**Background**

Furniture makers feed their drilling lines with veneered chipboard panels. They want one machine that moves panels between a conveyor, a drilling machine and stacks: a six-axis industrial robot arm with a vacuum gripper. The same arm must later take heavier tools, and these set its payload.

**Goals**

- Carry 150 kg at the tool flange, gripper included, at 3.2 m reach from the first axis to the wrist centre. The load's centre may lie 300 mm beyond the flange and 200 mm off its axis.
- Turn the six joints, from floor to flange, at 100, 90, 90, 170, 120 and 190°/s.
- Carry a further 50 kg of the customer's equipment at the elbow and 250 kg on the turning column.
- Lift the top panel off a stack 2.0 m high, centred 2.8 m from the first axis.
- Hold a panel of 1,250 × 675 × 18 mm and 10 kg, flat or on edge, drilled or not. Nothing on the gripper may stand out past the panel's edges.
- If power fails, the arm stays where it is and keeps the panel. If air fails, the panel holds until it is set down.
- Stop a full-speed overrun of the first three joints mechanically.
- Last two million full swings of the shoulder.

**Constraints**

- 400 a year.
- Foot within a 1.45 m circle on a concrete floor; 2,200 kg at most, complete.
- Tool flange to ISO 9409-1-160.
- Drives stand in a separate cabinet, which supplies 400 V three-phase and 24 V. Compressed air at 6 bar.
- Indoors, in wood dust. Cables must not catch on panels.
- The maker is a machine builder with its own foundry and machine shop. It has no gear-tooth grinder and no shot-peening plant.

# The design

**Over a two-metre stack**

I start with geometry, because every torque follows from it. The column carries the shoulder 320 mm ahead of axis 1. The lower arm is 1,280 mm long, and the forearm runs 1,592.5 mm to the wrist centre on a line 200 mm above the elbow. Stretched, shoulder to wrist is 1,280 + √(1,592.5² + 200²) = 2,885 mm. The lower arm leans forward 85° at most, so the reach is 320 + 1,280 sin 85° + 1,605 = 3,200 mm.

The gripper will hang 260 mm below a flange that is 200 mm from the wrist centre. Over a 2.0 m stack the wrist therefore stands at 2,460 mm. With the base on the floor, the shoulder is at 780 mm and the line to the wrist is √(2,480² + 1,680²) = 2,995 mm, which is too long. A longer arm would raise every torque. A 760 mm pedestal shortens the line to 2,645 mm, so I take the pedestal: a rolled drum with a 10 mm wall, welded between a foot ring and a 38 mm top plate. The plate is faced after welding, since welding would spoil a flat seat.

**Halving the shoulder's load**

I budget 145 kg for the lower arm, 170 for the elbow housing with its drives, 70 for the forearm tube and extender, and 140 for the wrist. With the payload 3.42 m out, axis 2 must hold (150·3.42 + 140·2.63 + 70·2.03 + 220·1.28 + 145·0.6)·9.81 = 13.7 kNm. The reducer I can fit is rated for 7,000 Nm in running.

A counterweight could take half, but 7,000 Nm at 0.6 m needs about 1,190 kg, which breaks the mass limit. A spring balancer does it instead. Its rod pulls on the lower arm 220 mm from axis 2. The eye is nearest the drum's trunnions with the arm upright, so leaning either way draws the rod out. The pull rises from 18 kN upright to 33 kN at 85°, where the lever is 214 mm: 7.0 kNm. That leaves 6.7 kNm. The worst is 6.8 kNm, near 60°, where the springs pull less.

One spring of that force and rate would need wire of about 35 mm and be some 325 mm long when solid, but only 239 mm is left at full travel. Three nested springs of 27, 22 and 17 mm wire fit. Neighbours are wound opposite ways so that their coils cannot interlock. Peening and presetting are bought outside.

**Six drives**

All motors are bought AC servos with brake and resolver. Five axes have cycloidal reducers whose own bearings carry the next link; on axis 5 a ball bearing on a journal in the opposite cheek helps.

Axis 1 has a hollow reducer, 201.6:1 in all. The stretched arm has about 4,300 kg·m², so the 12,250 Nm peak brings it to 100°/s in 0.6 s. Axis 2 gets 10,045 Nm from its motor at standstill. Axis 3 needs 5.5 kNm stretched level and its motor holds 6,027 Nm. The payload puts at most 150·9.81·0.54 = 795 Nm on axes 4 and 5, against 1,287 and 1,255 Nm. Axis 6 sees 294 Nm against 617.

**Cables through a turning forearm**

Motors 5 and 6 could sit at the elbow and drive through nested shafts, which would lighten the wrist. But those shafts would fill the tube that a 40 mm harness needs. I put motor 5 in the wrist and motor 6 in the tilting body, and leave the tube hollow. Axis 4 then takes two spur stages, 13 to 87 and 16 to 114 teeth, with the last wheel round the tube's tail. The gears are 16MnCr5, hobbed and case-hardened here; their flanks are ground outside.

The tube runs in two taper roller bearings. A setting ring, ground to each measured stack less 0.05 mm, fixes their preload whatever the lock nut's torque.

The harness rises through axis 1 and along the inside of the lower arm. It has short loops in protective hoses at the shoulder, at the elbow and behind the gear case. Axis 4 twists a 2 m length by 150° a metre at most. Across axis 5 the leads lie in a rolling loop, so tilting does not twist them. A rotary feed-through takes air and signals across axis 6.

**Iron, and what the sand asks**

The base, frame, lower arm, balancer drum, elbow housing, forearm tube, extender, wrist and tilting body are ductile iron, sand-cast. Aluminium would be lighter, but the same box would bend about 2.4 times as far (70 against 170 GPa). Coring makes closed boxes with seats, lugs and bosses in one piece. The sand asks for draft, and I leave 4 mm on the joint faces for machining. The wrist's two lids carry no gear load and are cast aluminium; so is the gear cover, which holds the outer ends of axis 4's two gear shafts. Plain shafts, journals and the tool disc are turned from 42CrMo4; flat covers and brackets are laser-cut. At 400 a year patterns and drill jigs are worth making.

**When something fails**

At full speed the stretched arm brings 6.5 kJ to axis 1's stop. A 50 mm pin of soft S355, 42 mm at its tip, takes it by bending, and is then replaced. Axis 2 brings 4.2 kJ, and the arm's weight adds 6.7·0.028/0.25 = 0.75 kJ. The polyurethane block is sized for less: 28 mm with a peak near 290 kN (290·0.028/2 = 4.1 kJ). Axis 3 has smaller blocks, for 1.05 kJ.

The gripper has two twin-chamber bars under an aluminium frame, with 56 foam cells of 22 mm. At 60% vacuum they hold 56·380 mm²·0.06 MPa = 1,280 N. With the panel on edge and friction of 0.4 that is 510 N, against its weight of 98 N. Each cell breathes through a 0.8 mm hole, so one that lies over a drilled hole leaks little. The suction valves are open without current, and non-return valves keep 4.7 litres of vacuum if the air fails.

**Putting it together**

The pedestal and turntable come first, then reducer 2 and the lower arm, whose screws are reached through its large side opening. The balancer is built under a press and hung between dowelled ears. The upper arm is assembled aside, hoisted on, and screwed through the upper opening. The wrist follows. The harness is drawn in, and the wrist clamp closed on it, before motor 5 goes in. Hatches, lids and a board cover give access later. At each axis's zero, an 8 mm gauge joins two links.

**Against the brief**

- Reach: met, 3,200 mm. Stack: met, 2,645 mm needed of 2,885.
- Payload: axes 1, 4, 5 and 6 meet it. Axis 2 has only 3% in hand on budget masses, so it is to be tested. Axis 3's 5.5 kNm exceeds its reducer's estimated full-speed rating of 4,900 Nm, so its life on a heavy cycle is to be tested. With the 55 kg of gripper and panel it needs 3.5 kNm. The 4,900 Nm stand for some 6,000 hours of turning at 90°/s. A steady 5.5 kNm leaves 6,000·(4,900/5,500)^(10/3) = 4,080 hours, and two million swings through all 250° take 1,540, so the reducer stays; what starts and stops add is for the test to show.
- Speeds: to be tested. Motor 6 must turn fastest, at 3,832 rpm. The motors' specification names no speed yet; their torque at speed must be settled first.
- Extra loads: four M12 threads take the 50 kg, which is counted in axis 2's load and waits for the same test. The 250 kg may press straight down on the frame's pad; for a bracket that overhangs its two M10 screws, their load must be worked out and tested.
- Panel: grip at rest met by calculation; drilled panels to be tested. On edge, (510 − 98)/10 = 41 m/s² is left for hard stops, and the brakes' sharpest must be worked out against it. Outline met: the gripper is 1,183 by 620 mm.
- Power failure: met for the arm, missed for the panel. Axis 2's brake holds 85·236 = 20 kNm against 13.7, and the other loaded axes have more in hand. A power cut in the works stops the compressor too, and the panel then hangs on stored vacuum that leaks away. Before release the air inlet therefore needs a receiver behind a non-return valve, large enough to feed the ejectors until the panel is secured. The model still lacks both this receiver and its valve. The receiver's size has to be worked out from the ejectors' air use and the time it takes to secure a panel. That air use and the holding time without air: to be tested. Until then air failure is open too, as a cell over a drilled hole leaks 5 l/min.
- Overrun: open, and to be tested. Axis 2's blocks must be enlarged for 5.0 kJ, and axis 3's for 1.2 + 5.5·0.03/0.205 = 2.0 kJ. The iron at the roots of axis 2's lugs may yield locally, so they must be thickened, and are inspected after a full-speed hit.
- Shoulder life: to be tested. The springs' shear stress swings by nearly 330 MPa, at the low end of the usual limits for two million strokes. Reducer 2 has some 6,000 hours at 7,000 Nm, and two million swings of 150° take 930. Wear in the balancer's bushes and bearings must be worked out.
- Tool flange: met, with eleven M12 threads and a 12 mm dowel hole on the 160 mm circle. Sealing against wood dust: to be tested.
- Foot: met, 1,280 mm. Mass: not shown yet, 1,815 kg budgeted. The castings may bring it to about 2,000, which would eat axis 2's margin, so I weigh the first set; arm castings over budget must be lightened before release.
- Cables: the three outside loops, the motor leads and the gripper's hoses are to be tested among panels.

One limit I accept: with this gripper the controller keeps axis 5 within ±95° instead of ±130°, because the valve block would otherwise meet the wrist.

design.py (build123d, millimetres) builds the pieces and their assembly, and ends with product, the parts list, where each made piece names the folder of its shop programs. Its other words: bodies: what moves as one, the first standing still; joins: how the copies of a body hold; joints: a tree, each at 0 in the pose drawn; loops: pins that close a linkage; couples: gears, screws, belts and cables; springs: their two ends; cables: drawn only; order: each copy with the way it comes from, and how far; show: about six seconds of the product at work; stands: false if it is held, hung or bolted down; mounted: what a wall, door or bench holds; yearly: how many are made in a year; spec: the ratings, loads, sizes and flows of such a product; drives: what moves each axis; tools: tool points with their payload. Part 1 of 6:

FILE: design.py
"""Six-axis robot, 150 kg at 3.2 m, on a pedestal, with a vacuum gripper for furniture panels."""

import math
from bisect import bisect
from collections import namedtuple
from functools import cache
from itertools import accumulate

from build123d import *


# Machined features. "side" is where the tool comes from; levels run along that axis, places across it.
Bore = namedtuple("Bore", "name side at d floor top cored fit island", defaults=(0, False, 0))
BackFace = namedtuple("BackFace", "name side at d floor top through")
FarChamfer = namedtuple("FarChamfer", "name side at d floor top")  # 30 degrees, at the end of a bore that faces away from the tool
EdgeBreak = namedtuple("EdgeBreak", "name side at d floor top corner", defaults=(None,))  # 45 degrees, round a face; corner: the centre of one of an oblong's four arcs
Pocket = namedtuple("Pocket", "name side at size radius floor top cored", defaults=(False,))
Holes = namedtuple("Holes", "name side points d top depth kind pitch place", defaults=("drill", 0, Location()))  # place: of a pattern that stands askew

PITCH = {3: 0.5, 4: 0.7, 5: 0.8, 6: 1, 8: 1.25, 10: 1.5, 12: 1.75, 16: 2, 20: 2.5, 24: 3, 36: 2, 110: 2}
FINE = 1.5  # pitch of plugs, glands and sockets
CLEAR = {3: 3.2, 4: 4.5, 5: 5.5, 6: 6.6, 8: 9, 10: 11, 12: 13.5, 16: 17.5, 20: 22, 24: 26}
STOCK = 4  # left on cast faces that are machined
PRINT = 35  # how far a core stands in the drag
DRAFT = 1.2  # degrees, on cast walls that stand along the pull
LEAD_IN = 0.8  # chamfer at the mouth of every seat
EDGE_BREAK, PLATE_BREAK = 1, 0.5  # chamfer on the edges that a hand meets: of cast and flame-cut rims, and of laser-cut plate
DOWEL_TRAVEL = 2  # of two dowels, one stands in a slot that points at the other and is this much longer than wide
SEAL_LEAD_IN = 2  # depth of the chamfer over which a motor's O-ring enters its pilot
SLIP = 0.04  # off the shaft, for spigots and running fits
WIDE_SLIP = 0.12  # off spigots of 100 and more
TIGHT = 0.04  # on the shaft, for press fits
WIDE_TIGHT = 0.07  # the same on seats of 60 and more
M5 = 0.018  # on the shaft, for a bearing's inner ring
P6 = 0.06  # the same for the forearm tube's front bearing
G6 = 0.012  # off the shaft, for an inner ring that slides on
N7 = 0.025  # off the bore, for a large bearing's outer ring
M6 = 0.015  # the same for a small one's
O_RING, GROOVE = 3, (5, 4)  # cord; off the diameter and width of its groove, which squeezes it by a sixth
MIDDLE = (0, 0)
ZERO_PIN = 8  # at each axis's zero, a gauge of this size joins a hole or notch in one link to one in the next


def polar(radius, angle, at=MIDDLE):
    return at[0] + radius * math.cos(math.radians(angle)), at[1] + radius * math.sin(math.radians(angle))


def ring(d, count, start=0, at=MIDDLE):
    return [polar(d / 2, start + 360 * k / count, at) for k in range(count)]


def grid(us, vs, at=MIDDLE):
    return [(at[0] + u, at[1] + v) for u in us for v in vs]


def swung(points, angle, at=MIDDLE):
    return [(*polar(v, angle + 90, polar(u, angle, at)), *radius) for u, v, *radius in points]


def groove(d, level, slip):
    """Corners of an O-ring's groove in a spigot."""
    return [(d - less, level + way * GROOVE[1] / 2) for less, way in ((slip, -1), (GROOVE[0], -1), (GROOVE[0], 1), (slip, 1))]


def motor_lead_in(axis, side, at, motor, face):
    return FarChamfer(f"motor {axis} lead-in", side, at, motor.spigot, face, face + int(side[0] + "1") * SEAL_LEAD_IN)


def edge_break(name, side, d, face, size=EDGE_BREAK, corner=None):
    return EdgeBreak(f"{name} edge", side, MIDDLE, d, face - int(side[0] + "1") * size, face, corner)


def fixture_seats(side, screws, joint):
    """Every second screw hole of a cover is counterbored, so that the fixture's screws lie under the joint face while it is cut"""
    return Holes("fixture seats", side, screws[::2], 13.5, joint + int(side[0] + "1") * STOCK, STOCK + 4.5, "blind")


def egg_ring(big, small, apart, round_big, along, round_small):
    """Places round two circles and along their tangents; the small circle lies at (apart, 0)."""
    edge = math.degrees(math.acos((big - small) / abs(apart)))
    far = (abs(apart), 0)
    a, b = polar(big, edge), polar(small, edge, far)
    places = [polar(big, edge + (360 - 2 * edge) * k / (round_big - 1)) for k in range(round_big)]
    places += [polar(small, edge - 2 * edge * k / (round_small - 1), far) for k in range(round_small)]
    for k in range(1, along + 1):
        u, v = (p + (q - p) * k / (along + 1) for p, q in zip(a, b))
        places += [(u, v), (u, -v)]
    return [(u if apart > 0 else -u, v) for u, v in sorted(places, key=lambda p: math.atan2(p[1], p[0] - far[0] / 2))]


# ---- Axes. Each link is drawn with the lower arm upright and the forearm level, pointing along +x.
SHOULDER = (320, 780)
LOWER_ARM = 1280
ELBOW_RISE = 200
FOREARM = 1592.5
FLANGE = 200
POSE = {1: 30, 2: 12, 3: 22, 4: 0, 5: 56, 6: 30}
RANGE = {1: (-170, 170), 2: (-65, 85), 3: (-180, 70), 4: (-300, 300), 5: (-130, 130), 6: (-360, 360)}
SPEED = {1: 100, 2: 90, 3: 90, 4: 170, 5: 120, 6: 190}
PAYLOAD = 150

# ---- Servo motors with brake and resolver; IEC 60072 flanges FF215, FF165, FF130 and FF100. Torques at standstill
Motor = namedtuple("Motor", "square length plate corner spigot circle screw shaft reach key rated peak brake kg")
HEAVY = Motor(192, 330, 16, 240, 180, 215, 12, 38, 80, (10, 3), 50, 150, 85, 44)
LARGE = Motor(155, 310, 14, 192, 130, 165, 10, 32, 58, (10, 3), 30, 90, 48, 28)
MEDIUM = Motor(126, 225, 10, 152, 110, 130, 8, 24, 50, (8, 3), 9, 27, 18, 11)
SMALL = Motor(96, 195, 9, 118, 80, 100, 6, 19, 40, (6, 2.5), 6, 16, 8, 6.5)

# ---- Cycloidal reducers with their own main bearings; levels from the output face
# Outside size, mass and start-stop torque follow the class named; spigots, bolt rings and ratios are made to the robot maker's order
Reducer = namedtuple("Reducer", "name out outside flange front spigot back length case_screws out_screws centre ratio peak kg")
REDUCER = {
    1: Reducer("RV-500C", 360, 510, (16, 91), (420, 10), 456, 111, 107, (482, 24, 12), (300, 18, 16), 138, 37.34, 12250, 135),
    2: Reducer("RV-700N", 290, 395, (31, 81), (325, 14), 325, 154, 154, (360, 18, 16), (250, 18, 16), 62, 236.36, 17500, 102),
    3: Reducer("RV-500N", 236, 325, (36, 81), (265, 14), 265, 128, 124, (296, 18, 12), (200, 18, 12), 52, 236.36, 12250, 57),
    5: Reducer("RV-125N", 150, 221, (49, 69), (182, 29), 182, 78, 80, (202, 12, 8), (116, 16, 8), 28, 102.18, 3060, 14),
    6: Reducer("RV-60N", 125, 183, (22, 42), (150, 10), 150, 68, 68, (167, 12, 8), (76, 8, 10), 34, 121, 1500, 9),
}
CASE_RING = {k: ring(*r.case_screws[:2], 180 / r.case_screws[1]) for k, r in REDUCER.items()}
OUT_RING = {k: ring(*r.out_screws[:2]) for k, r in REDUCER.items()}
CASE_SEAL = {k: (r.front[0], r.flange[0] - 8) if k == 5 else (r.spigot, r.flange[1] + 8) for k, r in REDUCER.items()}  # spigot and level of the O-ring
CASE_SUNK, OUT_SUNK = 15, 14  # counterbores in reducer 1's case and reducer 5's carrier
CENTRE_GEAR, CENTRE_PINION, INPUT_5_D = 324, 60, 22

# ---- Bearings and lip seals: bore, outside, width
TUBE_FRONT_BEARING = (150, 210, 38)
TUBE_REAR_BEARING = (120, 165, 29)
LAYSHAFT_BEARING = (25, 52, 15)
PINION_BEARING, PINION_CIRCLIP = (17, 40, 12), (35, 42.5, 1.75)
IDLER_BEARING = (20, 47, 20.6)
TILT_BEARING = (60, 95, 18)
TRUNNION_BEARING = (50, 72, 22)
EYE_BEARING = (50, 90, 28)
CABLE_TUBE_SEAL = (130, 160, 12)
TUBE_FRONT_SEAL = (190, 220, 15)
TUBE_REAR_SEAL = (105, 130, 12)
ROD_BUSH, ROD_WIPER = (60, 68, 40), (60, 68, 5)
THRUST_WASHER, THRUST_PLAY = (58.4, 90, 3), 0.2
PIVOT_D, EYE_CIRCLIP, IDLER_CIRCLIP = 58, (82, 93.5, 3), (19, 23.2, 1.2)  # shoulders beside the balancer's bearings; DIN 472 and DIN 471 rings in their grooves, at their mean width
END_FLOAT = 0.4  # of the layshaft between its bearings' ribs
LAYSHAFT_TRACK, PINION_TRACK = (31.5, 34.7), (22.1, 0)  # raceway and rib of the roller bearings' inner rings
GROMMET, TAIL_GUARD = (57.4, 22), (62, 81.4, 100)  # outside and length; bore, shank and collar
GROMMET_HOLES = [*zip(ring(37, 8), (6, 6, 6, 6, 6, 6, 8, 7)), *zip(ring(15, 6), [4] * 6)]  # for six resolvers, the line, the brakes' supply and six brakes
GASKET, GASKET_FITTED = 2, 1.6
CLAMP, CLAMP_BAND, CLAMP_FOOT, CLAMP_STUD = 40, 4, 8, 12  # harness clamps: bore, band, height under it, stud
MOTOR_CLAMP_BORE, WRIST_CLAMP_BORE = 25, 30
SEALING_CAP = (62, 7)

# ---- Stops of axes 2 and 3: a lug on the lower arm has a polyurethane buffer on each side, which meets the next link just past the range
# Stretched out at full load and speed, the arm brings 4.0 and 1.05 kJ; the buffers take that in 28 and 30 of stroke, with 290 and 70 kN at most, before any metal meets
Stop = namedtuple("Stop", "centre size y radius middle spread screw screws")  # size: along the axis, outward, and round it; middle and spread: degrees forward from upright
STOPS = {
    2: Stop(MIDDLE, (110, 60, 100), 31, 250, 15, 21, 8, grid([-30, 30], [0])),
    3: Stop((0, LOWER_ARM), (32, 66, 70), -199, 205, 180, 16, 6, grid([0], [-14, 14])),
}
BUFFER_PLATE, OVERRUN = 6, 0.5
BOTH_WAYS = (("+X", 1), ("-X", -1))


def stop_place(stop, way=0):
    """Turns what stands upright over the axis to the lug's middle (0), or to the middle of a buffer (1, -1)."""
    return Pos(stop.centre[0], 0, stop.centre[1]) * Rot(0, stop.middle + way * stop.spread, 0)


def lug_outline(stop, grow=0):
    _, high, length = stop.size
    return [corner for way in (1, -1) for corner in swung([(way * (grow - length / 2), stop.radius + way * out * (high / 2 + 2 + grow), 3 + grow) for out in (-1, 1)], -stop.middle - way * stop.spread, stop.centre)]


def buffer_threads(stop):
    return [Holes("buffer threads", side, swung(stop.screws, 0, (stop.y, stop.radius)), stop.screw, -way * stop.size[2] / 2, 2 * stop.screw, "tap", place=stop_place(stop, way)) for side, way in BOTH_WAYS]


# ---- Pedestal
PEDESTAL_HEIGHT = 760
PEDESTAL_D, PEDESTAL_WALL = 1010, 10  # wall
FOOT_RING = (1280, 880, 25)
TOP_PLATE, TOP_PLATE_HOLE = 38, 480
ANCHORS = ring(1140, 10)
BASE_BOLTS = ring(800, 4, 36) + ring(800, 4, 54)
BASE_DOWEL, BASE_DOWELS = (20, 50), ring(800, 2, 45)
FOOT_RING_CUTS = [Holes("anchor holes", "+Z", ANCHORS, 25, FOOT_RING[2], FOOT_RING[2]), edge_break("outer", "+Z", *FOOT_RING[::2])]
TOP_PLATE_FACE = Bore("base seat", "+Z", MIDDLE, PEDESTAL_D + 44, TOP_PLATE, TOP_PLATE + 2, TOP_PLATE_HOLE, island=660)  # faced after welding, flat within 0.3
TOP_PLATE_EDGE = edge_break("outer", "+Z", PEDESTAL_D, TOP_PLATE)
TOP_PLATE_CUTS = [Holes("base bolt threads", "+Z", BASE_BOLTS, 24, TOP_PLATE, TOP_PLATE, "tap through"), Holes("dowel holes", "+Z", BASE_DOWELS, BASE_DOWEL[0], TOP_PLATE, BASE_DOWEL[1] / 2, "ream")]

# ---- Base
BASE_TOP, BASE_VAULT, BASE_CEILING, BASE_FOOT = 200, 174, 168, 52
BASE_HALF = (377, 360)
BASE_SKIRT = [(744, -STOCK), (741, 22), (706, 36), (650, 124), (604, 154), (588, BASE_TOP - 8), (572, BASE_TOP)]
BASE_ROOM = [(676, -PRINT), (682, -STOCK), (679, 28), (630, 108), (548, 140), (530, BASE_VAULT), (380, BASE_VAULT), (344, BASE_CEILING - STOCK)]
BASE_SCALLOPS = [polar(316, 7.5 + 15 * k) for k in range(-9, 9)]
BASE_TAIL, BASE_TAIL_HALF = -385, 190
TAIL_FACE, TAIL_WALL, TAIL_WINDOW = -377, 18, (280, 26)  # the window's width and sill
SOCKET_PLATE_SCREWS = grid([-155, -55, 55, 155], [15, 181]) + grid([-155, 155], [98])
REDUCER_1_FACE = 194
# Axis 1's stop pin is the part that gives: it takes an overrun's 6.5 kJ by bending about 45 degrees under 115 to 160 kN, and is then replaced
STOP_RADIUS, STOP_PIN_D, STOP_PIN_NECK, STOP_PIN_TIP = 296, 50, 46, 42
BASE_LUG, BASE_LUG_AT, BASE_LUG_TOP = (66, 58), (-294, 0), 262
CABLE_TUBE_SCREWS, TUBE_O_RING_AT = ring(164, 4, 45), 182
BASE_CLAMP, EARTH_AT, DRAIN_AT = (-220, 0), (0, -114), (0, 112)
ZERO_1 = polar(278, -45)
HOOD_SCREWS = grid([-358], [-120, -40, 40, 120])
BASE_CUTS = [
    Pocket("sole", "-Z", MIDDLE, (800, 750), 40, 0, -STOCK),
    Bore("screw seat", "-Z", MIDDLE, 340, BASE_CEILING, BASE_CEILING - STOCK, 120),
    Bore("screw seat mouth", "-Z", MIDDLE, CABLE_TUBE_SEAL[0], BASE_CEILING + 2, BASE_CEILING, 120, True),
    Bore("reducer seat", "+Z", MIDDLE, REDUCER[1].out, REDUCER_1_FACE, BASE_TOP, 120, True),
    Bore("cable tube bore", "+Z", MIDDLE, CABLE_TUBE_SEAL[0], BASE_CEILING - 1, REDUCER_1_FACE, 120, True),
    Pocket("hood seat", "+Z", (-369, 0), (80, 480), 12, BASE_TOP - 3, BASE_TOP + 1),
    *[Bore("bolt seat", "+Z", at, 48, BASE_FOOT, BASE_FOOT + 8) for at in BASE_BOLTS],
    Holes("bolt holes", "+Z", BASE_BOLTS, 25, BASE_FOOT + STOCK, BASE_FOOT + 2 * STOCK),
    Holes("reducer screw holes", "+Z", OUT_RING[1], CLEAR[16], BASE_TOP, BASE_TOP - BASE_CEILING + STOCK),
    Holes("cable tube threads", "-Z", CABLE_TUBE_SCREWS, 6, BASE_CEILING, 13, "tap"),
    Holes("hood threads", "+Z", HOOD_SCREWS, 8, BASE_TOP - 3, 16, "tap"),
    Pocket("drain groove", "+Z", (0, DRAIN_AT[1] - 22), (18, 66), 9, REDUCER_1_FACE - 5, REDUCER_1_FACE),  # from the gap round the cable tube, the gearbox's lowest place
    Holes("drain thread", "-Z", [DRAIN_AT], 16, BASE_CEILING, REDUCER_1_FACE - 5 - BASE_CEILING, "tap through", FINE),
    Pocket("socket plate seat", "-X", (0, BASE_TOP / 2), (2 * BASE_TAIL_HALF + 10, BASE_TOP + 24), 12, TAIL_FACE, BASE_TAIL),
    Holes("socket plate threads", "-X", SOCKET_PLATE_SCREWS, 6, TAIL_FACE, 13, "tap"),
    Holes("dowel holes", "-Z", BASE_DOWELS, BASE_DOWEL[0], 0, BASE_DOWEL[1] / 2 + 3, "ream"),
    Holes("zero hole", "+Z", [ZERO_1], ZERO_PIN, BASE_TOP, 12, "ream"),
    Holes("earth thread", "-Z", [EARTH_AT], 6, BASE_CEILING, 13, "tap"),
    Holes("clamp thread", "-Z", [BASE_CLAMP], 10, BASE_VAULT, 15, "tap"),
]
SHEET, SHEET_RADIUS = 3, 4
CLINCH = (8.7, 11, 4)  # self-clinching nut M6: hole, across, high
HOOD_X, HOOD_SIDES_X, HOOD_HALF, HOOD_HEM = (-627, -330), (-585, BASE_TAIL - 2), 225, 8
HOOD_TONGUE = 205  # half the width of the roof where it runs on past its sides
SOCKET_PLATE, SOCKET_PLATE_AT, SOCKET_PLATE_X = (336, 186), (0, 98), TAIL_FACE - GASKET_FITTED - SHEET
POWER_SOCKET, POWER_WINDOW = (-52, 95), (120, 82)  # size 48B rectangular connector
POWER_SOCKET_HOLES = grid([-74, 74], [-35, 35])
POWER_SOCKET_SCREWS = swung(POWER_SOCKET_HOLES, 0, POWER_SOCKET)
ROUND_SOCKETS = {"Signal socket-1": (68, 125), "Signal socket-2": (68, 70), "Air inlet-1": (115, 125), "Drain outlet-1": (115, 70)}  # M20 panel threads

# ---- Frame
FRAME_SOLE, FRAME_CEILING, FRAME_DECK = 285, 338, 365
FRAME_PARTING = 55
MOTOR_1_AT, MOTOR_1_SEAT = polar((CENTRE_GEAR + CENTRE_PINION) / 2, 114), 372
REDUCER_2_FACE, HUB_2_RIM, MOTOR_2_SEAT = -46, -28, 139
CASE_2_SEAT = REDUCER_2_FACE + REDUCER[2].flange[1]
HUB_2_D = 428
HUB_2 = [(417, HUB_2_RIM), (HUB_2_D - 3.4, HUB_2_RIM + 4), (HUB_2_D, FRAME_PARTING), (HUB_2_D - 1, 78, 50), (360, 150), (322, 150), (296, MOTOR_2_SEAT + STOCK)]
HUB_PAD, HUB_PAD_AT, HUB_PAD_TOP = (96, 44), (SHOULDER[0], 108), SHOULDER[1] + 212
# Rows: z, x from, x to, y from, y to, fullness, widest line
UPRIGHT = [(*row, FRAME_PARTING) for row in ((322, 92, 250, -90, 110, 2.5), (380, 90, 320, -125, 196, 3.5), (450, 90, 374, -78, 212, 4), (520, 92, 426, -30, 204, 4), (620, 104, 468, -22, 150, 4), (720, 130, 490, -18, 110, 4))]
CRADLE = [(300, -236, 130, -220, 190, 2.3, -20), (345, -286, 110, -268, 165, 3, -60), (405, -326, 40, -298, 122, 4.5, -90), (480, -346, -60, -308, 108, 6, -100)]
CRADLE_EDGE = [(-380, 425), (-210, 472, 40), (-100, 402, 80), (160, 356), (160, 520), (-380, 520)]
LUG_FACE, LUG_TIP, LUG_HALF = STOPS[2].size[2] / 2, STOPS[2].radius + STOPS[2].size[1] / 2 + 2, STOPS[2].size[0] / 2 + 2
FRAME_LUG = [(LUG_FACE, 190), (LUG_FACE, LUG_TIP, 4), (LUG_FACE + 22, LUG_TIP, 14), (170, 110)]  # from the middle of the buffer that meets it
FRAME_RIB = [(300, 400), (340, 412), (500, 572), (430, 620)]  # from the stop pin's boss up to the front lug
FRAME_WALL = 12
BOARD_WINDOW, BOARD_RIM = (236, 468), 222
BOARD_COVER, BOARD_OPENING, BOARD_DEPTH = (216, 156), (180, 118), 38
BOARD_COVER_SCREWS = grid([-98, 0, 98], [-67, 67]) + grid([-98, 98], [0])
FRAME_PORT = (60, 430)
STOP_BOSS_D, STOP_SOCKET, STOP_SCREW_Z = 96, (325, 395), 366
FRAME_CLAMP, MOTOR_CLAMP_AT, MOTOR_CLAMP_SEAT = (66, -166), (110, 470), 30
OIL_PLUG_1, OIL_PLUGS_2 = (10, -195), ring(248, 2, 90, SHOULDER)

# ---- Balancer: x runs from its trunnions to the eye
BALANCER_Y, TRUNNION, CRANK = -100, (-350, 635), (-215, -46)
BALANCER_SWING = (-7, 12, 31)
EAR_SEAT, EAR_THICK, EAR_RADIUS, EAR_LENGTH, EAR_LEAN = 212, 30, 56, 200, 27
EAR_HOLES, GREASE_WAY = grid([-25, 25], [-94, -150]), (0, EAR_THICK - TRUNNION_BEARING[2] / 2)
THRUST_FACE = EAR_SEAT - THRUST_PLAY - THRUST_WASHER[2]
EAR_SCREWS = swung(EAR_HOLES, EAR_LEAN, TRUNNION)
EAR_DOWEL, EAR_DOWEL_SUNK, EAR_DOWEL_HOLES = (16, 40), 22, grid([0], [-86, -182])  # they place each ear, and bear its 16 kN without friction at 160 MPa
EAR_DOWELS, EAR_DOWEL_DEPTH = swung(EAR_DOWEL_HOLES, EAR_LEAN, TRUNNION), EAR_DOWEL[1] - EAR_DOWEL_SUNK + 2
DRUM_D, DRUM_WALL, DRUM_REAR, DRUM_SEAT, DRUM_NOSE = 380, 8, -168, 331, 345
REAR_PLATE, REAR_CAP_RIM = (400, 130, 10), 7
REAR_PLATE_SCREWS, REAR_CAP_SCREWS = ring(378, 8, 22.5), ring(176, 4, 45)
GUIDE_D, GUIDE_TIP, GUIDE_FACE = 100, 150, 358
LIFTING_BOSS, LIFTING_TOP = (95, 0), 204
GUIDE_SCREWS, PISTON_SCREWS = ring(126, 6), ring(36, 4, 45)
FRONT_BUSH = GUIDE_FACE - ROD_WIPER[2] - ROD_BUSH[2]
EYE_RADIUS, EYE_WIDTH, EYE_NECK, ROD_THREAD = 57, 50, 97, 41
EYE_SIDES = [BALANCER_Y + way * EYE_BEARING[2] / 2 for way in (-1, 1)]
ROD_D = ROD_BUSH[0] - 0.06
ROD_END, PISTON_BACK = -610, -630  # from the eye's centre
# The springs are peened and preset. From upright to 85 degrees the corrected shear stress swings by under 330 MPa, to 760 at most (EN 13906-1).
Spring = namedtuple("Spring", "wire outside coils hand free on_drum on_piston")  # active coils; neighbours are wound opposite ways, 8 apart
SPRING_STEP, SPRING_PLAY = 7, 4  # height of the steps that centre them, and the room on a step's diameter
SPRINGS = {  # 18 kN upright, 33 kN at 85 degrees
    "Outer spring": Spring(27, 350, 5.2, "right", 755, DRUM_SEAT - SPRING_STEP, ROD_END - SPRING_STEP),
    "Middle spring": Spring(22, 280, 6.7, "left", 775, DRUM_SEAT, ROD_END),
    "Inner spring": Spring(17, 220, 8.4, "right", 790, DRUM_SEAT, ROD_END + SPRING_STEP),
}
OUTER_SPRING, MIDDLE_SPRING, INNER_SPRING = SPRINGS.values()
SPRING_STEPS = [(s.outside - 2 * s.wire - SPRING_PLAY, s.on_piston) for s in SPRINGS.values()]
PISTON_D, PISTON_FRONT, PISTON_VENTS = OUTER_SPRING.outside - 2, INNER_SPRING.on_piston + SPRING_STEP + 1, ring(130, 8)

FRAME_CUTS = [
    Bore("sole", "-Z", MIDDLE, 540, FRAME_SOLE, FRAME_SOLE - STOCK, 440),
    Bore("reducer 1 pilot", "-Z", MIDDLE, REDUCER[1].spigot, FRAME_CEILING - 4, FRAME_SOLE, 430, True),
    Bore("seal seat", "-Z", MIDDLE, CABLE_TUBE_SEAL[1], FRAME_CEILING + 14, FRAME_CEILING, 136, True),
    Bore("stop pin seat", "-Z", (STOP_RADIUS, 0), STOP_PIN_D, STOP_SOCKET[1], STOP_SOCKET[0], 0, True),
    Holes("reducer 1 threads", "-Z", CASE_RING[1], 12, FRAME_SOLE, 24, "tap"),
    Bore("motor 1 seat", "+Z", MOTOR_1_AT, LARGE.corner + 4, MOTOR_1_SEAT, MOTOR_1_SEAT + 85, 120),
    Bore("motor 1 pilot", "+Z", MOTOR_1_AT, LARGE.spigot, MOTOR_1_SEAT - 12, MOTOR_1_SEAT, 60, True),
    Holes("motor 1 threads", "+Z", ring(LARGE.circle, 4, 45, MOTOR_1_AT), LARGE.screw, MOTOR_1_SEAT, 19, "tap"),
    Holes("clamp thread", "+Z", [FRAME_CLAMP], 10, FRAME_DECK, 15, "tap"),
    Holes("motor clamp thread", "-X", [MOTOR_CLAMP_AT], 10, MOTOR_CLAMP_SEAT, 15, "tap"),
    Holes("oil plug 1 seat", "+Z", [OIL_PLUG_1], 26, FRAME_DECK + 9, 10, "spot"),
    Holes("oil plug 1 thread", "+Z", [OIL_PLUG_1], 16, FRAME_DECK - 1, 27, "tap through", FINE),
    Bore("reducer 2 seat", "-Y", SHOULDER, REDUCER[2].outside + 4, CASE_2_SEAT, HUB_2_RIM, 310),
    Bore("reducer 2 pilot", "-Y", SHOULDER, REDUCER[2].spigot, 110, CASE_2_SEAT, 300, True),
    Bore("motor 2 pilot", "-Y", SHOULDER, HEAVY.spigot, MOTOR_2_SEAT + STOCK + 1, 113, 170, True),
    motor_lead_in(2, "-Y", SHOULDER, HEAVY, MOTOR_2_SEAT),
    Holes("reducer 2 threads", "-Y", swung(CASE_RING[2], 0, SHOULDER), 16, CASE_2_SEAT, 29, "tap"),
    Pocket("right ear seat", "-Y", (-288, 510), (200, 190), 12, BALANCER_Y - EAR_SEAT, BALANCER_Y - EAR_SEAT - STOCK),
    Holes("right ear threads", "-Y", EAR_SCREWS, 20, BALANCER_Y - EAR_SEAT, 56, "tap through"),
    Pocket("left ear seat", "+Y", (-288, 520), (190, 170), 12, BALANCER_Y + EAR_SEAT, BALANCER_Y + EAR_SEAT + 8),
    Holes("left ear threads", "+Y", EAR_SCREWS, 20, BALANCER_Y + EAR_SEAT, 56, "tap through"),
    *[Holes("ear dowel holes", side, EAR_DOWELS, EAR_DOWEL[0], BALANCER_Y + way * EAR_SEAT, EAR_DOWEL_SUNK, "ream") for side, way in (("+Y", 1), ("-Y", -1))],
    Pocket("board cover seat", "+Y", BOARD_WINDOW, (240, 180), 12, BOARD_RIM, BOARD_RIM + STOCK),
    Pocket("board window", "+Y", BOARD_WINDOW, BOARD_OPENING, 12, BOARD_RIM - BOARD_DEPTH, BOARD_RIM, True),
    Holes("board cover threads", "+Y", swung(BOARD_COVER_SCREWS, 0, BOARD_WINDOW), 6, BOARD_RIM, 14, "tap"),
    Bore("motor 2 seat", "+Y", SHOULDER, 286, MOTOR_2_SEAT, MOTOR_2_SEAT + STOCK, 170),
    Holes("motor 2 threads", "+Y", ring(HEAVY.circle, 4, 45, SHOULDER), HEAVY.screw, MOTOR_2_SEAT, 17, "tap"),
    Holes("oil plug 2 threads", "+Y", OIL_PLUGS_2, 16, MOTOR_2_SEAT, 26, "tap through", FINE),
    Holes("stop pin screw thread", "+X", [(0, STOP_SCREW_Z)], 10, STOP_RADIUS + STOP_BOSS_D / 2, (STOP_BOSS_D - STOP_PIN_D) / 2 + 2, "tap through"),
    Holes("hub pad threads", "+Z", grid([-30, 30], [0], HUB_PAD_AT), 10, HUB_PAD_TOP, 16, "tap"),
    Holes("zero hole 1", "+Z", [ZERO_1], ZERO_PIN, FRAME_CEILING - 8, FRAME_CEILING - FRAME_SOLE - 13, "ream through"),
    Holes("zero hole 2", "+Z", [(0, STOPS[2].y)], ZERO_PIN, HUB_2_D / 2, 9, "ream", place=Pos(SHOULDER[0], 0, SHOULDER[1]) * stop_place(STOPS[2])),
]
EAR_CUTS = [
    Bore("cap seat", "+Z", MIDDLE, SEALING_CAP[0], -1, EAR_THICK, 0, True),
    Bore("bearing seat", "+Z", MIDDLE, TRUNNION_BEARING[1] - M6, EAR_THICK - TRUNNION_BEARING[2], EAR_THICK, SEALING_CAP[0], True),
    Holes("screw holes", "+Z", EAR_HOLES, CLEAR[20], EAR_THICK, EAR_THICK),
    Holes("dowel hole", "+Z", EAR_DOWEL_HOLES[:1], EAR_DOWEL[0], EAR_THICK, EAR_DOWEL_DEPTH, "ream"),
    Pocket("dowel slot", "+Z", EAR_DOWEL_HOLES[1], (EAR_DOWEL[0], EAR_DOWEL[0] + DOWEL_TRAVEL), EAR_DOWEL[0] / 2, EAR_THICK - EAR_DOWEL_DEPTH, EAR_THICK),
    Holes("grease way", "+Y", [GREASE_WAY], 8, EAR_RADIUS, EAR_RADIUS - TRUNNION_BEARING[1] / 2, "tap through", 1),
]
DRUM_CUTS = [
    Bore("rear face", "-X", MIDDLE, 420, DRUM_REAR, DRUM_REAR - STOCK, 330),
    Holes("rear plate threads", "-X", REAR_PLATE_SCREWS, 10, DRUM_REAR, 18, "tap"),
    Bore("nose", "+X", MIDDLE, 200, DRUM_NOSE, DRUM_NOSE + STOCK, 88),
    Bore("guide seat", "+X", MIDDLE, GUIDE_D, DRUM_SEAT - 13, DRUM_NOSE, 88, True),
    Holes("guide threads", "+X", GUIDE_SCREWS, 8, DRUM_NOSE, 16, "tap"),
    Holes("lifting thread", "+Z", [LIFTING_BOSS], 12, LIFTING_TOP, 13, "tap"),
    *[Bore("trunnion", side, MIDDLE, 112, way * THRUST_FACE, way * (EAR_SEAT + 22), 0, False, PIVOT_D) for side, way in (("+Y", 1), ("-Y", -1))],
    *[Bore("journal", side, MIDDLE, 92, way * EAR_SEAT, way * (EAR_SEAT + 22), 0, True, TRUNNION_BEARING[0] + M5) for side, way in (("+Y", 1), ("-Y", -1))],
]
PISTON_CUTS = [
    Holes("vents", "+Z", PISTON_VENTS, 12, PISTON_FRONT, PISTON_FRONT - PISTON_BACK),
    *[Bore("spring seat", "+Z", MIDDLE, PISTON_D + 44, level, min(level + SPRING_STEP + 1, PISTON_FRONT), PISTON_D, island=d) for d, level in SPRING_STEPS[::-1]],
    Bore("rod seat", "+Z", MIDDLE, ROD_BUSH[0], ROD_END, PISTON_FRONT, 0, True),
    Holes("screw holes", "+Z", PISTON_SCREWS, CLEAR[10], ROD_END, ROD_END - PISTON_BACK),
]
EYE_CUTS = [
    Bore("shoulder", "+Z", MIDDLE, 80, -EYE_WIDTH / 2 - 1, EYE_WIDTH / 2),
    Bore("bearing seat", "+Z", MIDDLE, EYE_BEARING[1] - N7, -EYE_BEARING[2] / 2, EYE_WIDTH / 2, 80, True),
    BackFace("circlip groove", "+Z", MIDDLE, EYE_CIRCLIP[1], EYE_BEARING[2] / 2, EYE_BEARING[2] / 2 + EYE_CIRCLIP[2] + 0.15, 80),
    Holes("rod thread", "-X", [MIDDLE], 36, -EYE_NECK, ROD_THREAD + 3, "tap"),
]

# ---- Lower arm, from axis 2: its side (x, z), its front (y, z), and the bevels beside its outer face
ARM_PARTING, ARM_WALL = -322, 10
ARM_SIDE = [(-241, -198, 186), (189, -198, 186), (243, 225, 420), (148, 1440, 158), (-171, 1440, 158), (-94, 260, 500)]
ARM_OUTER = [(-191, -240), (-396, 203, 330), (-396, 1095, 600), (-319, 1480)]
ARM_INNER = [(-219, 1480), (-219, 860, 1500), (-172, 490, 420), (-44, 250, 260), (-44, -240)]
ARM_BEVEL_Y = -330
ARM_BEVELS = [([(-330, -260), (-94, 280, 420), (-146, 1060, 500), (-275, 1500)], 115), ([(200, -260), (243, 235, 420), (178, 1060, 500), (200, 1500)], -54)]  # crease, width
ARM_OPENINGS = [((12, -8), 312), ((0, LOWER_ARM + 4), 264)]
ARM_FOOT_FACE, ARM_FOOT_SEAT = -40, -72
REDUCER_3_FACE, ARM_HEAD_FACE, ARM_HEAD_SEAT = -221, -215, -243
ARM_HEAD = (0, LOWER_ARM)
ARM_BOSSES = [(45, 560), (110, 760), (25, 1010), (85, 1020)]
ARM_BOSS_FACE = -402
ARM_LOW_HOLES = [(30, 270), (120, 245)]
ARM_CORE_HOLES, ARM_INNER_BOSSES = [(40, 700), (25, 900)], [(-50, 985), (100, 985)]  # on the inner face
ARM_INNER_PAIRS, ARM_BRIDGE = [(-150, grid([0, 150], [480])), (-183, grid([-10, 140], [630]))], (57, 1000)
ARM_FRONT_BOSS, ARM_FRONT_FACE, ARM_EARTH = (-265, 700), 214, (0, 110)
GATE_PAD, GATE_PAD_TOP = (52, 34), ARM_SIDE[3][1] + 1  # where the iron runs in
FORK_FACE, FORK_GAP = -162, 58
LUG_TOPS = {axis: stop.y + stop.size[0] / 2 for axis, stop in STOPS.items()}
PIVOT_SCREWS, PIVOT_FLANGE, PIVOT_END = ring(74, 2, 102), (90, 8), -58
ZERO_3 = 188  # below axis 3
ARM_CUTS = [
    Bore("foot face", "+Y", MIDDLE, 324, ARM_FOOT_FACE, ARM_FOOT_FACE + STOCK, 194),
    Bore("reducer 2 pilot", "+Y", MIDDLE, REDUCER[2].out, REDUCER_2_FACE, ARM_FOOT_FACE, 194, True),
    Holes("reducer 2 screw holes", "+Y", OUT_RING[2], CLEAR[16], REDUCER_2_FACE, 30),
    Bore("head face", "+Y", ARM_HEAD, 320, ARM_HEAD_FACE, ARM_HEAD_FACE + STOCK, 150),
    Pocket("head gate pad", "+Y", (-11, GATE_PAD_TOP + 12), (80, 24), 11, ARM_PARTING - 2, ARM_PARTING + GATE_PAD[1]),
    Bore("reducer 3 pilot", "+Y", ARM_HEAD, REDUCER[3].out, REDUCER_3_FACE, ARM_HEAD_FACE, 150, True),
    Holes("reducer 3 screw holes", "+Y", swung(OUT_RING[3], 0, ARM_HEAD), CLEAR[12], REDUCER_3_FACE, 26),
    *buffer_threads(STOPS[2]),
    *buffer_threads(STOPS[3]),
    Holes("zero hole 2", "+Z", [(0, STOPS[2].y)], ZERO_PIN, LUG_TIP, STOPS[2].size[1] + 2, "ream through", place=stop_place(STOPS[2])),
    Holes("zero hole 3", "+Y", [(0, LOWER_ARM - ZERO_3)], ZERO_PIN, LUG_TOPS[3], 8, "ream"),
    Holes("earth thread", "+Y", [ARM_EARTH], 6, REDUCER_2_FACE, REDUCER_2_FACE - ARM_FOOT_SEAT, "tap through"),
    Holes("inner bracket threads", "+Y", ARM_INNER_BOSSES, 8, ARM_HEAD_FACE, 14, "tap through"),
    *[Holes("inner bracket threads", "+Y", spots, 8, y, 24, "tap through") for y, spots in ARM_INNER_PAIRS],
    BackFace("reducer 2 screw seat", "+Y", MIDDLE, 278, ARM_FOOT_SEAT - 6, ARM_FOOT_SEAT, 130),
    BackFace("reducer 3 screw seat", "+Y", ARM_HEAD, 224, ARM_HEAD_SEAT - 6, ARM_HEAD_SEAT, 130),
    Bore("inner pivot bore", "+Y", CRANK, PIVOT_D, BALANCER_Y + FORK_GAP / 2 - 2, ARM_FOOT_FACE - 2, 0, True),
    Bore("pivot mouth", "-Y", CRANK, PIVOT_D, FORK_FACE, FORK_FACE - STOCK),
    Bore("outer pivot bore", "-Y", CRANK, PIVOT_D, BALANCER_Y - FORK_GAP / 2 + 2, FORK_FACE, 0, True),
    BackFace("pivot seat", "-Y", CRANK, PIVOT_FLANGE[0] + 2, FORK_FACE, FORK_FACE - 6, 60),
    Holes("pivot screw threads", "-Y", swung(PIVOT_SCREWS, 0, CRANK), 8, FORK_FACE, 15, "tap"),
    Holes("hose bracket threads", "-Y", ARM_BOSSES, 10, ARM_BOSS_FACE, 22, "tap through"),
    Holes("harness bracket threads", "-Y", ARM_LOW_HOLES, 10, ARM_BOSS_FACE + 4, 26, "tap through"),
]

# ---- Axis 4 gears: module, teeth, profile shift, from x, to x, and what comes off each tooth
# Their flanks are ground after hardening, as a set that is matched to its housing's measured centres. The second mesh has 0.04 of play; the first has 0.14,
# of which the motor's spigot and run-out can take 0.05. That is 1.7 minutes of arc at the forearm.
Gear = namedtuple("Gear", "module teeth shift start end thinning", defaults=(0.02,))
PINION_4, LAY_WHEEL = Gear(2, 13, 0.4, -244, -221, 0.07), Gear(2, 87, -0.4, -243, -221, 0.07)
LAY_PINION, TUBE_WHEEL = Gear(2.5, 16, 0.4, -220, -170), Gear(2.5, 114, -0.4, -219, -171)  # 1400 MPa on the flanks at the peak torque, 990 at the rated one


def centres(a, b):
    return a.module * (a.teeth + b.teeth) / 2


# ---- Arm housing, from the point of axis 4 over axis 3
LAYSHAFT_AT = (centres(LAY_PINION, TUBE_WHEEL), 0)
MOTOR_4_AT = (LAYSHAFT_AT[0] + centres(PINION_4, LAY_WHEEL), 0)
ELBOW = (0, -ELBOW_RISE)
CASE_JOINT, CASE_FLOOR, CASE_FRONT, CASE_BACK, MOTOR_4_SEAT = -210, -168, -136, -288, -126
CASE_RADII, CASE_RIM = (178, 114), 24
CASE_SPREAD = (6, 2, 4)
CASE_SCREWS = egg_ring(166, 102, MOTOR_4_AT[0], *CASE_SPREAD)
COVER_DOWEL, CASE_DOWELS = (8, 20), [(-166, 0), (MOTOR_4_AT[0] + 102, 0)]
NOSE_CLAMP, CASE_CLAMP = ((200, 0), 133.5), ((-158, MOTOR_4_AT[0]), -115)
HOUSING_NOSE, NOSE_D, FRONT_BEARING_SEAT, FRONT_SEAL_SEAT = 245, 252, 185, 228
BARREL = [(-150, -138, 138, -128, 150, (3.6, 2.2), 0), (-70, -128, 128, -118, 147, (3.6, 2), 0), (90, -124, 124, -118, 143, (3.4, 2), 0), (170, -130, 130, -128, 138, (2.6, 2), 0), (215, -131, 131, -131, 133, (2.1, 2), 0)]
HOUSING_WALL = 10
ELBOW_STOP_Y, SIDE_PAD = (STOPS[3].y - STOPS[3].size[0] / 2 + 2, -104), (182, -116)
CASE_3_SEAT, MOTOR_3_SEAT = REDUCER_3_FACE + REDUCER[3].flange[1], -66
LOAD_PAD, LOAD_HOLES = 150, grid([-90, 110], [-62, 62])
OIL_PLUGS_3, OIL_PLUG_3_SEAT = [polar(114, angle, ELBOW) for angle in (-90, 0)], MOTOR_3_SEAT + 2
HOUSING_CUTS = [
    Pocket("cover joint", "-X", (100, 0), (600, 400), 40, CASE_JOINT, CASE_JOINT - STOCK),
    Bore("rear bearing seat", "-X", MIDDLE, TUBE_REAR_BEARING[1] - N7, CASE_FLOOR + TUBE_REAR_BEARING[2], CASE_FLOOR, 150, True),
    Bore("layshaft relief", "-X", LAYSHAFT_AT, 44, CASE_FLOOR + 19, CASE_FLOOR),
    Bore("layshaft bearing seat", "-X", LAYSHAFT_AT, LAYSHAFT_BEARING[1] - M6, CASE_FLOOR + LAYSHAFT_BEARING[2], CASE_FLOOR, 44, True),
    Bore("motor 4 pilot", "-X", MOTOR_4_AT, LARGE.spigot, MOTOR_4_SEAT + STOCK + 1, CASE_FLOOR, 120, True),
    BackFace("motor 4 seat", "-X", MOTOR_4_AT, LARGE.corner + 4, MOTOR_4_SEAT + 10, MOTOR_4_SEAT, LARGE.spigot),
    motor_lead_in(4, "-X", MOTOR_4_AT, LARGE, MOTOR_4_SEAT),
    Holes("motor 4 threads", "+X", ring(LARGE.circle, 4, 45, MOTOR_4_AT), LARGE.screw, MOTOR_4_SEAT, 19, "tap"),
    Holes("cover threads", "-X", CASE_SCREWS, 8, CASE_JOINT, 18, "tap"),
    Holes("dowel holes", "-X", CASE_DOWELS, COVER_DOWEL[0], CASE_JOINT, 12, "ream"),
    Bore("nose", "+X", MIDDLE, 270, HOUSING_NOSE, HOUSING_NOSE + STOCK, 190),
    edge_break("nose", "+X", NOSE_D, HOUSING_NOSE),
    Pocket("zero notch 4", "+X", (126, 0), (22, ZERO_PIN), ZERO_PIN / 2, HOUSING_NOSE - 6, HOUSING_NOSE),
    Holes("zero hole 3", "-Y", [(0, ELBOW[1] - ZERO_3)], ZERO_PIN, CASE_3_SEAT + 2, 28, "ream through"),
    Bore("seal seat", "+X", MIDDLE, TUBE_FRONT_SEAL[1], FRONT_SEAL_SEAT, HOUSING_NOSE, 190, True),
    Bore("front bearing seat", "+X", MIDDLE, TUBE_FRONT_BEARING[1] - N7, FRONT_BEARING_SEAT, FRONT_SEAL_SEAT, 190, True),
    Bore("reducer 3 seat", "-Y", ELBOW, 346, CASE_3_SEAT, ELBOW_STOP_Y[0] - 1, 250),
    Bore("reducer 3 pilot", "-Y", ELBOW, REDUCER[3].spigot, -91, CASE_3_SEAT, 240, True),
    Bore("motor 3 pilot", "-Y", ELBOW, LARGE.spigot, MOTOR_3_SEAT + STOCK + 1, -88, 120, True),
    BackFace("motor 3 seat", "-Y", ELBOW, LARGE.corner + 4, MOTOR_3_SEAT + 10, MOTOR_3_SEAT, LARGE.spigot),
    motor_lead_in(3, "-Y", ELBOW, LARGE, MOTOR_3_SEAT),
    Holes("reducer 3 threads", "-Y", swung(CASE_RING[3], 0, ELBOW), 12, CASE_3_SEAT, 23, "tap"),
    Holes("motor 3 threads", "+Y", ring(LARGE.circle, 4, 45, ELBOW), LARGE.screw, MOTOR_3_SEAT, 14, "tap"),
    Holes("oil plug seats", "+Y", OIL_PLUGS_3, 24, OIL_PLUG_3_SEAT + 2, 2, "spot"),
    Holes("oil plug threads", "+Y", OIL_PLUGS_3, 16, OIL_PLUG_3_SEAT, 24, "tap through", FINE),
    Pocket("load pads", "+Z", (10, 0), (260, 180), 12, LOAD_PAD, LOAD_PAD + STOCK),
    Holes("extra load threads", "+Z", LOAD_HOLES, 12, LOAD_PAD, 16, "tap"),
    Holes("clamp seat", "+Z", [NOSE_CLAMP[0]], 18, NOSE_CLAMP[1] + STOCK, STOCK, "spot"),
    Holes("clamp seat", "-Z", [CASE_CLAMP[0]], 18, CASE_CLAMP[1] - STOCK, STOCK, "spot"),
    *[Holes("clamp thread", side, [at], 10, level, 14, "tap") for side, (at, level) in (("+Z", NOSE_CLAMP), ("-Z", CASE_CLAMP))],
]
COVER_SCREW_SEAT, COVER_BEARING_TOP, COVER_SEAL_TOP = CASE_JOINT - 26, -246, -266
OIL_PLUGS_4 = [(0, -122), (220, 56)]  # drain, and filler
# Motor 4's pinion ends in a journal: a roller bearing in the cover takes three quarters of the tooth force, and its inner ring passes the lay wheel when the motor is drawn
PINION_BEARING_TOP, PINION_JOURNAL = COVER_BEARING_TOP - 5, PINION_BEARING[0] + M5
PINION_NECK, PINION_FILLET, PINION_SHOULDER = 21.5, 3, -203.5  # the hob runs out over the neck
PINION_HUB_END, PINION_FLOOR = MOTOR_4_SEAT - 12, MOTOR_4_SEAT - LARGE.reach - 1
GEAR_COVER_CUTS = [
    Pocket("joint face", "+X", (100, 0), (600, 400), 40, CASE_JOINT, CASE_JOINT + STOCK),
    Bore("layshaft relief", "+X", LAYSHAFT_AT, 44, COVER_BEARING_TOP - 19, COVER_BEARING_TOP),
    Bore("layshaft bearing seat", "+X", LAYSHAFT_AT, LAYSHAFT_BEARING[1] - M6, COVER_BEARING_TOP - END_FLOAT - LAYSHAFT_BEARING[2], COVER_BEARING_TOP, 44, True),
    Bore("pinion relief", "+X", MOTOR_4_AT, 36, PINION_BEARING_TOP - PINION_BEARING[2] - 4, COVER_BEARING_TOP),
    Bore("pinion bearing seat", "+X", MOTOR_4_AT, PINION_BEARING[1] - M6, PINION_BEARING_TOP - PINION_BEARING[2], COVER_BEARING_TOP, 32, True),
    BackFace("circlip groove", "+X", MOTOR_4_AT, PINION_CIRCLIP[1], PINION_BEARING_TOP, PINION_BEARING_TOP + PINION_CIRCLIP[2] + 0.1, 35),
    Bore("seal seat", "+X", MIDDLE, TUBE_REAR_SEAL[1], COVER_SEAL_TOP - 14, COVER_SEAL_TOP, 108, True),
    Holes("screw holes", "+X", CASE_SCREWS, CLEAR[8], CASE_JOINT + STOCK, 34),
    fixture_seats("+X", CASE_SCREWS, CASE_JOINT),
    Holes("dowel hole", "+X", CASE_DOWELS[1:], COVER_DOWEL[0], CASE_JOINT, COVER_DOWEL[1] / 2, "ream"),
    Pocket("dowel slot", "+X", CASE_DOWELS[0], (COVER_DOWEL[0] + DOWEL_TRAVEL, COVER_DOWEL[0]), COVER_DOWEL[0] / 2, CASE_JOINT - COVER_DOWEL[1] / 2, CASE_JOINT),
    Holes("screw seats", "-X", CASE_SCREWS, 15, COVER_SCREW_SEAT - 2, 2, "spot"),
    Holes("oil plug seats", "-X", OIL_PLUGS_4, 24, CASE_BACK, 2, "spot"),
    Holes("oil plug threads", "-X", OIL_PLUGS_4, 16, CASE_BACK + 2, 13, "tap through", FINE),
]

# ---- Forearm tube and extender, on the same x
TUBE_TAIL, TUBE_FLANGE, EXTENDER, FLANGE_THICK = -284, 650, 410, 25
WRIST_JOINT = TUBE_FLANGE + EXTENDER
TUBE_FLANGE_D, TUBE_PILOT, WHEEL_SEAT_D = 235, 150, 115
TUBE_SCREWS = ring(210, 12, 15)
TUBE_DOWEL, TUBE_DOWEL_AT = (10, 24), (0, 105)
TUBE_RING = (208, 258, 274)
# The lock nut draws wheel, rear cone and setting ring solid against the tube's collar. The ring is ground to the measured stack, less 0.05, which preloads both bearings with about 5 kN
SETTING_RING, REAR_CONE_FACE = (TUBE_REAR_BEARING[0] + 0.2, 132, 6), CASE_FLOOR + TUBE_REAR_BEARING[2]

TUBE_COLLAR = REAR_CONE_FACE + SETTING_RING[2]
NUT_D, NUT_FACE, NUT_THREAD, NUT_RELIEF = 110, TUBE_WHEEL.start - 8, (-249.5, -222), (107, -217)  # the thread runs on under the wheel's hub into a relief, which leaves 5 of take-up
TUBE_KEY = (20, 12, 40, 7.5)  # DIN 6885 width, height, length, depth in the shaft
LAY_KEY = (8, 7, 20, 4)
TUBE_KEY_X, LAY_KEY_X = -192, -233
LAY_SEAT_D, LAY_JOURNAL = 30, LAYSHAFT_BEARING[0] + M5
HATCH, HATCH_X, HATCH_SEAT, HATCH_PAD = (190, 116), 395, 85, 64
HATCH_SCREWS = grid([-42, 42], [-48, 48])
TUBE_BOSS = (570, 0)
TUBE_CAST = [(114, TUBE_TAIL - STOCK), (128, -170), (128, -146), (140, -138), (140, -126), (129, -108), (142, 150, 20), (158, 176), (158, 216), (196, 222), (196, TUBE_RING[1] - 3), TUBE_RING[:2], TUBE_RING[::2], (196, TUBE_RING[2] + 3), (196, 490, 60), (184, 520, 60), (184, 620, 4), (243, 621), (243, TUBE_FLANGE + STOCK), (158, TUBE_FLANGE + 6 + STOCK)]
TUBE_CORE = [(80, -120), (112, 150), (120, 232, 20), (172, 275, 20), (172, 485, 30), (160, 520, 30), (160, 595, 20), (124, 635, 20)]
TUBE_TAIL_TURNED = [(102, TUBE_TAIL), (105, TUBE_TAIL + 1.5), (105, NUT_THREAD[0] - 2.5), (NUT_D, NUT_THREAD[0]), (NUT_D, NUT_THREAD[1]), (NUT_RELIEF[0], NUT_THREAD[1]), NUT_RELIEF, (NUT_D, NUT_RELIEF[1]),
                    (WHEEL_SEAT_D + WIDE_TIGHT, NUT_RELIEF[1] + 2.5), (WHEEL_SEAT_D + WIDE_TIGHT, -166), (TUBE_REAR_BEARING[0] + M5, -163.5), (TUBE_REAR_BEARING[0] + M5, TUBE_COLLAR), (142, TUBE_COLLAR)]
TUBE_NECK_TURNED = [(144, 140), (144, 166), (TUBE_FRONT_BEARING[0] + P6, 178), (TUBE_FRONT_BEARING[0] + P6, 223), (172, 223), (172, 226), (187, 226), (190, 228), (190, 249), (198, 253)]
TUBE_CUTS = [
    Holes("flange holes", "+X", TUBE_SCREWS, CLEAR[12], TUBE_FLANGE, FLANGE_THICK),
    Holes("dowel hole", "+X", [TUBE_DOWEL_AT], TUBE_DOWEL[0], TUBE_FLANGE, TUBE_DOWEL[1] / 2, "ream"),
    Pocket("zero notch", "+Y", (sum(TUBE_RING[1:]) / 2, 0), (32, ZERO_PIN), ZERO_PIN / 2, TUBE_RING[0] / 2 - 4, TUBE_RING[0] / 2),
    Pocket("keyseat", "+Y", (TUBE_KEY_X, 0), (TUBE_KEY[2], TUBE_KEY[0]), TUBE_KEY[0] / 2, WHEEL_SEAT_D / 2 - TUBE_KEY[3], 58),
    *[Pocket("hatch seat", side, (HATCH_X, 0), (HATCH[0] + 14, HATCH[1] + 14), HATCH[1] / 2 + 7, way * HATCH_SEAT, way * 99) for side, way in (("+Y", 1), ("-Y", -1))],
    *[Holes("hatch threads", side, swung(HATCH_SCREWS, 0, (HATCH_X, 0)), 6, way * HATCH_SEAT, 11, "tap") for side, way in (("+Y", 1), ("-Y", -1))],
]
EXTENDER_CAST = [(238, TUBE_FLANGE - STOCK), (238, 704, 8), (182, 712, 12), (182, WRIST_JOINT - 30, 4), (243, WRIST_JOINT - 29), (243, WRIST_JOINT + STOCK), (158, WRIST_JOINT + 6 + STOCK)]
EXTENDER_BORE = 164
EXTENDER_CORE = [(124, 672, 15), (EXTENDER_BORE, 715, 20), (EXTENDER_BORE, 1005, 20), (124, 1045, 20)]
EXTENDER_CUTS = [
    Holes("flange holes", "+X", TUBE_SCREWS, CLEAR[12], WRIST_JOINT, FLANGE_THICK),
    Holes("collar threads", "-X", TUBE_SCREWS, 12, TUBE_FLANGE, 24, "tap"),
    Holes("front dowel hole", "+X", [TUBE_DOWEL_AT], TUBE_DOWEL[0], WRIST_JOINT, TUBE_DOWEL[1] / 2, "ream"),
    Holes("rear dowel hole", "-X", [TUBE_DOWEL_AT], TUBE_DOWEL[0], TUBE_FLANGE, TUBE_DOWEL[1] / 2 + 2, "ream"),
]
LAYSHAFT_CUTS = [Pocket("keyseat", "+X", (0, LAY_KEY_X), (LAY_KEY[0], LAY_KEY[2]), LAY_KEY[0] / 2, LAY_SEAT_D / 2 - LAY_KEY[3], 16)]

# ---- Wrist, from its centre. The axis 5 gears lie along y
PINION_5, IDLER, WHEEL_5 = (Gear(2, count, 0, -172, -154, 0.08) for count in (40, 90, 65))  # flanks ground; the reducer divides their play by its ratio
IDLER_AT = (-centres(IDLER, WHEEL_5), 0)
IDLER_JOURNAL = IDLER_BEARING[0] - G6
INPUT_5_SEAT, INPUT_CIRCLIP = INPUT_5_D - G6, (21, 25.6, 1.2)  # the keyed input wheel slides against its shaft's shoulder, and a DIN 471 ring holds it there
MOTOR_5_AT = (IDLER_AT[0] - centres(PINION_5, IDLER), 0)
WRIST_REAR, WRIST_COLLAR_D = WRIST_JOINT - FOREARM, 240
CHEEK_RADII, CABLE_CHEEK_RADII, CHEEK_LENGTH, CHEEK_RIM = (141, 108), (116, 104), -352, 20
GEAR_JOINT, GEAR_FLOOR, MOTOR_5_SEAT, FORK_HALF = -150, -135, -116, 97
CABLE_FLOOR, JOURNAL_SEAT, CABLE_JOINT = 109, 115, 140
REDUCER_5_FACE, ZERO_5 = -68, (106, 0)
CASE_5_SEAT = REDUCER_5_FACE - REDUCER[5].flange[0]
WRIST_NECK = [(-500, -116, 116, -116, 116, 2, 0), (-450, -121, 121, -134, 128, 2.3, 0), (-380, -124, 124, -146, 136, 2.8, 0), (-300, -126, 126, -140, 132, 3, 0), (-215, -127, 127, -125, 120, 3, 0)]
GEAR_LID_SPREAD, CABLE_LID_SPREAD = (5, 2, 4), (4, 1, 3)
GEAR_LID_SEAT, CABLE_LID_SEAT = GEAR_JOINT - 12, CABLE_JOINT + 12
GEAR_LID_SCREWS = egg_ring(131, 98, CHEEK_LENGTH, *GEAR_LID_SPREAD)
CABLE_LID_SCREWS = egg_ring(106, 94, CHEEK_LENGTH, *CABLE_LID_SPREAD)
JOURNAL_D, JOURNAL_SCREWS = 70, ring(92, 6)
GEAR_LID_TOP, CABLE_LID_TOP, LID_WALL = -186, 168, 7
WRIST_CLAMP_AT, WRIST_CLAMP_SEAT = (-408, 0), -CLAMP_FOOT - CLAMP_BAND - WRIST_CLAMP_BORE / 2  # holds the harness on axis 4, straight under the cable lid's window
# Axis 5 twists no lead: between a saddle in the cheek and one on a guide that turns with the tilt body, they lie in a sleeve as a rolling loop, which winds onto the guide's drum
SLEEVE_D, SADDLE_SEAT, SADDLE_STRAP, SADDLE_HOLES = 21, 135, (14, 2), grid([0], [-17, 17])
LOOP_Y, LOOP_DRUM, FIXED_SADDLE, SADDLE_ANGLE = SADDLE_SEAT + SLEEVE_D / 2, 66, (-175, -68), -55
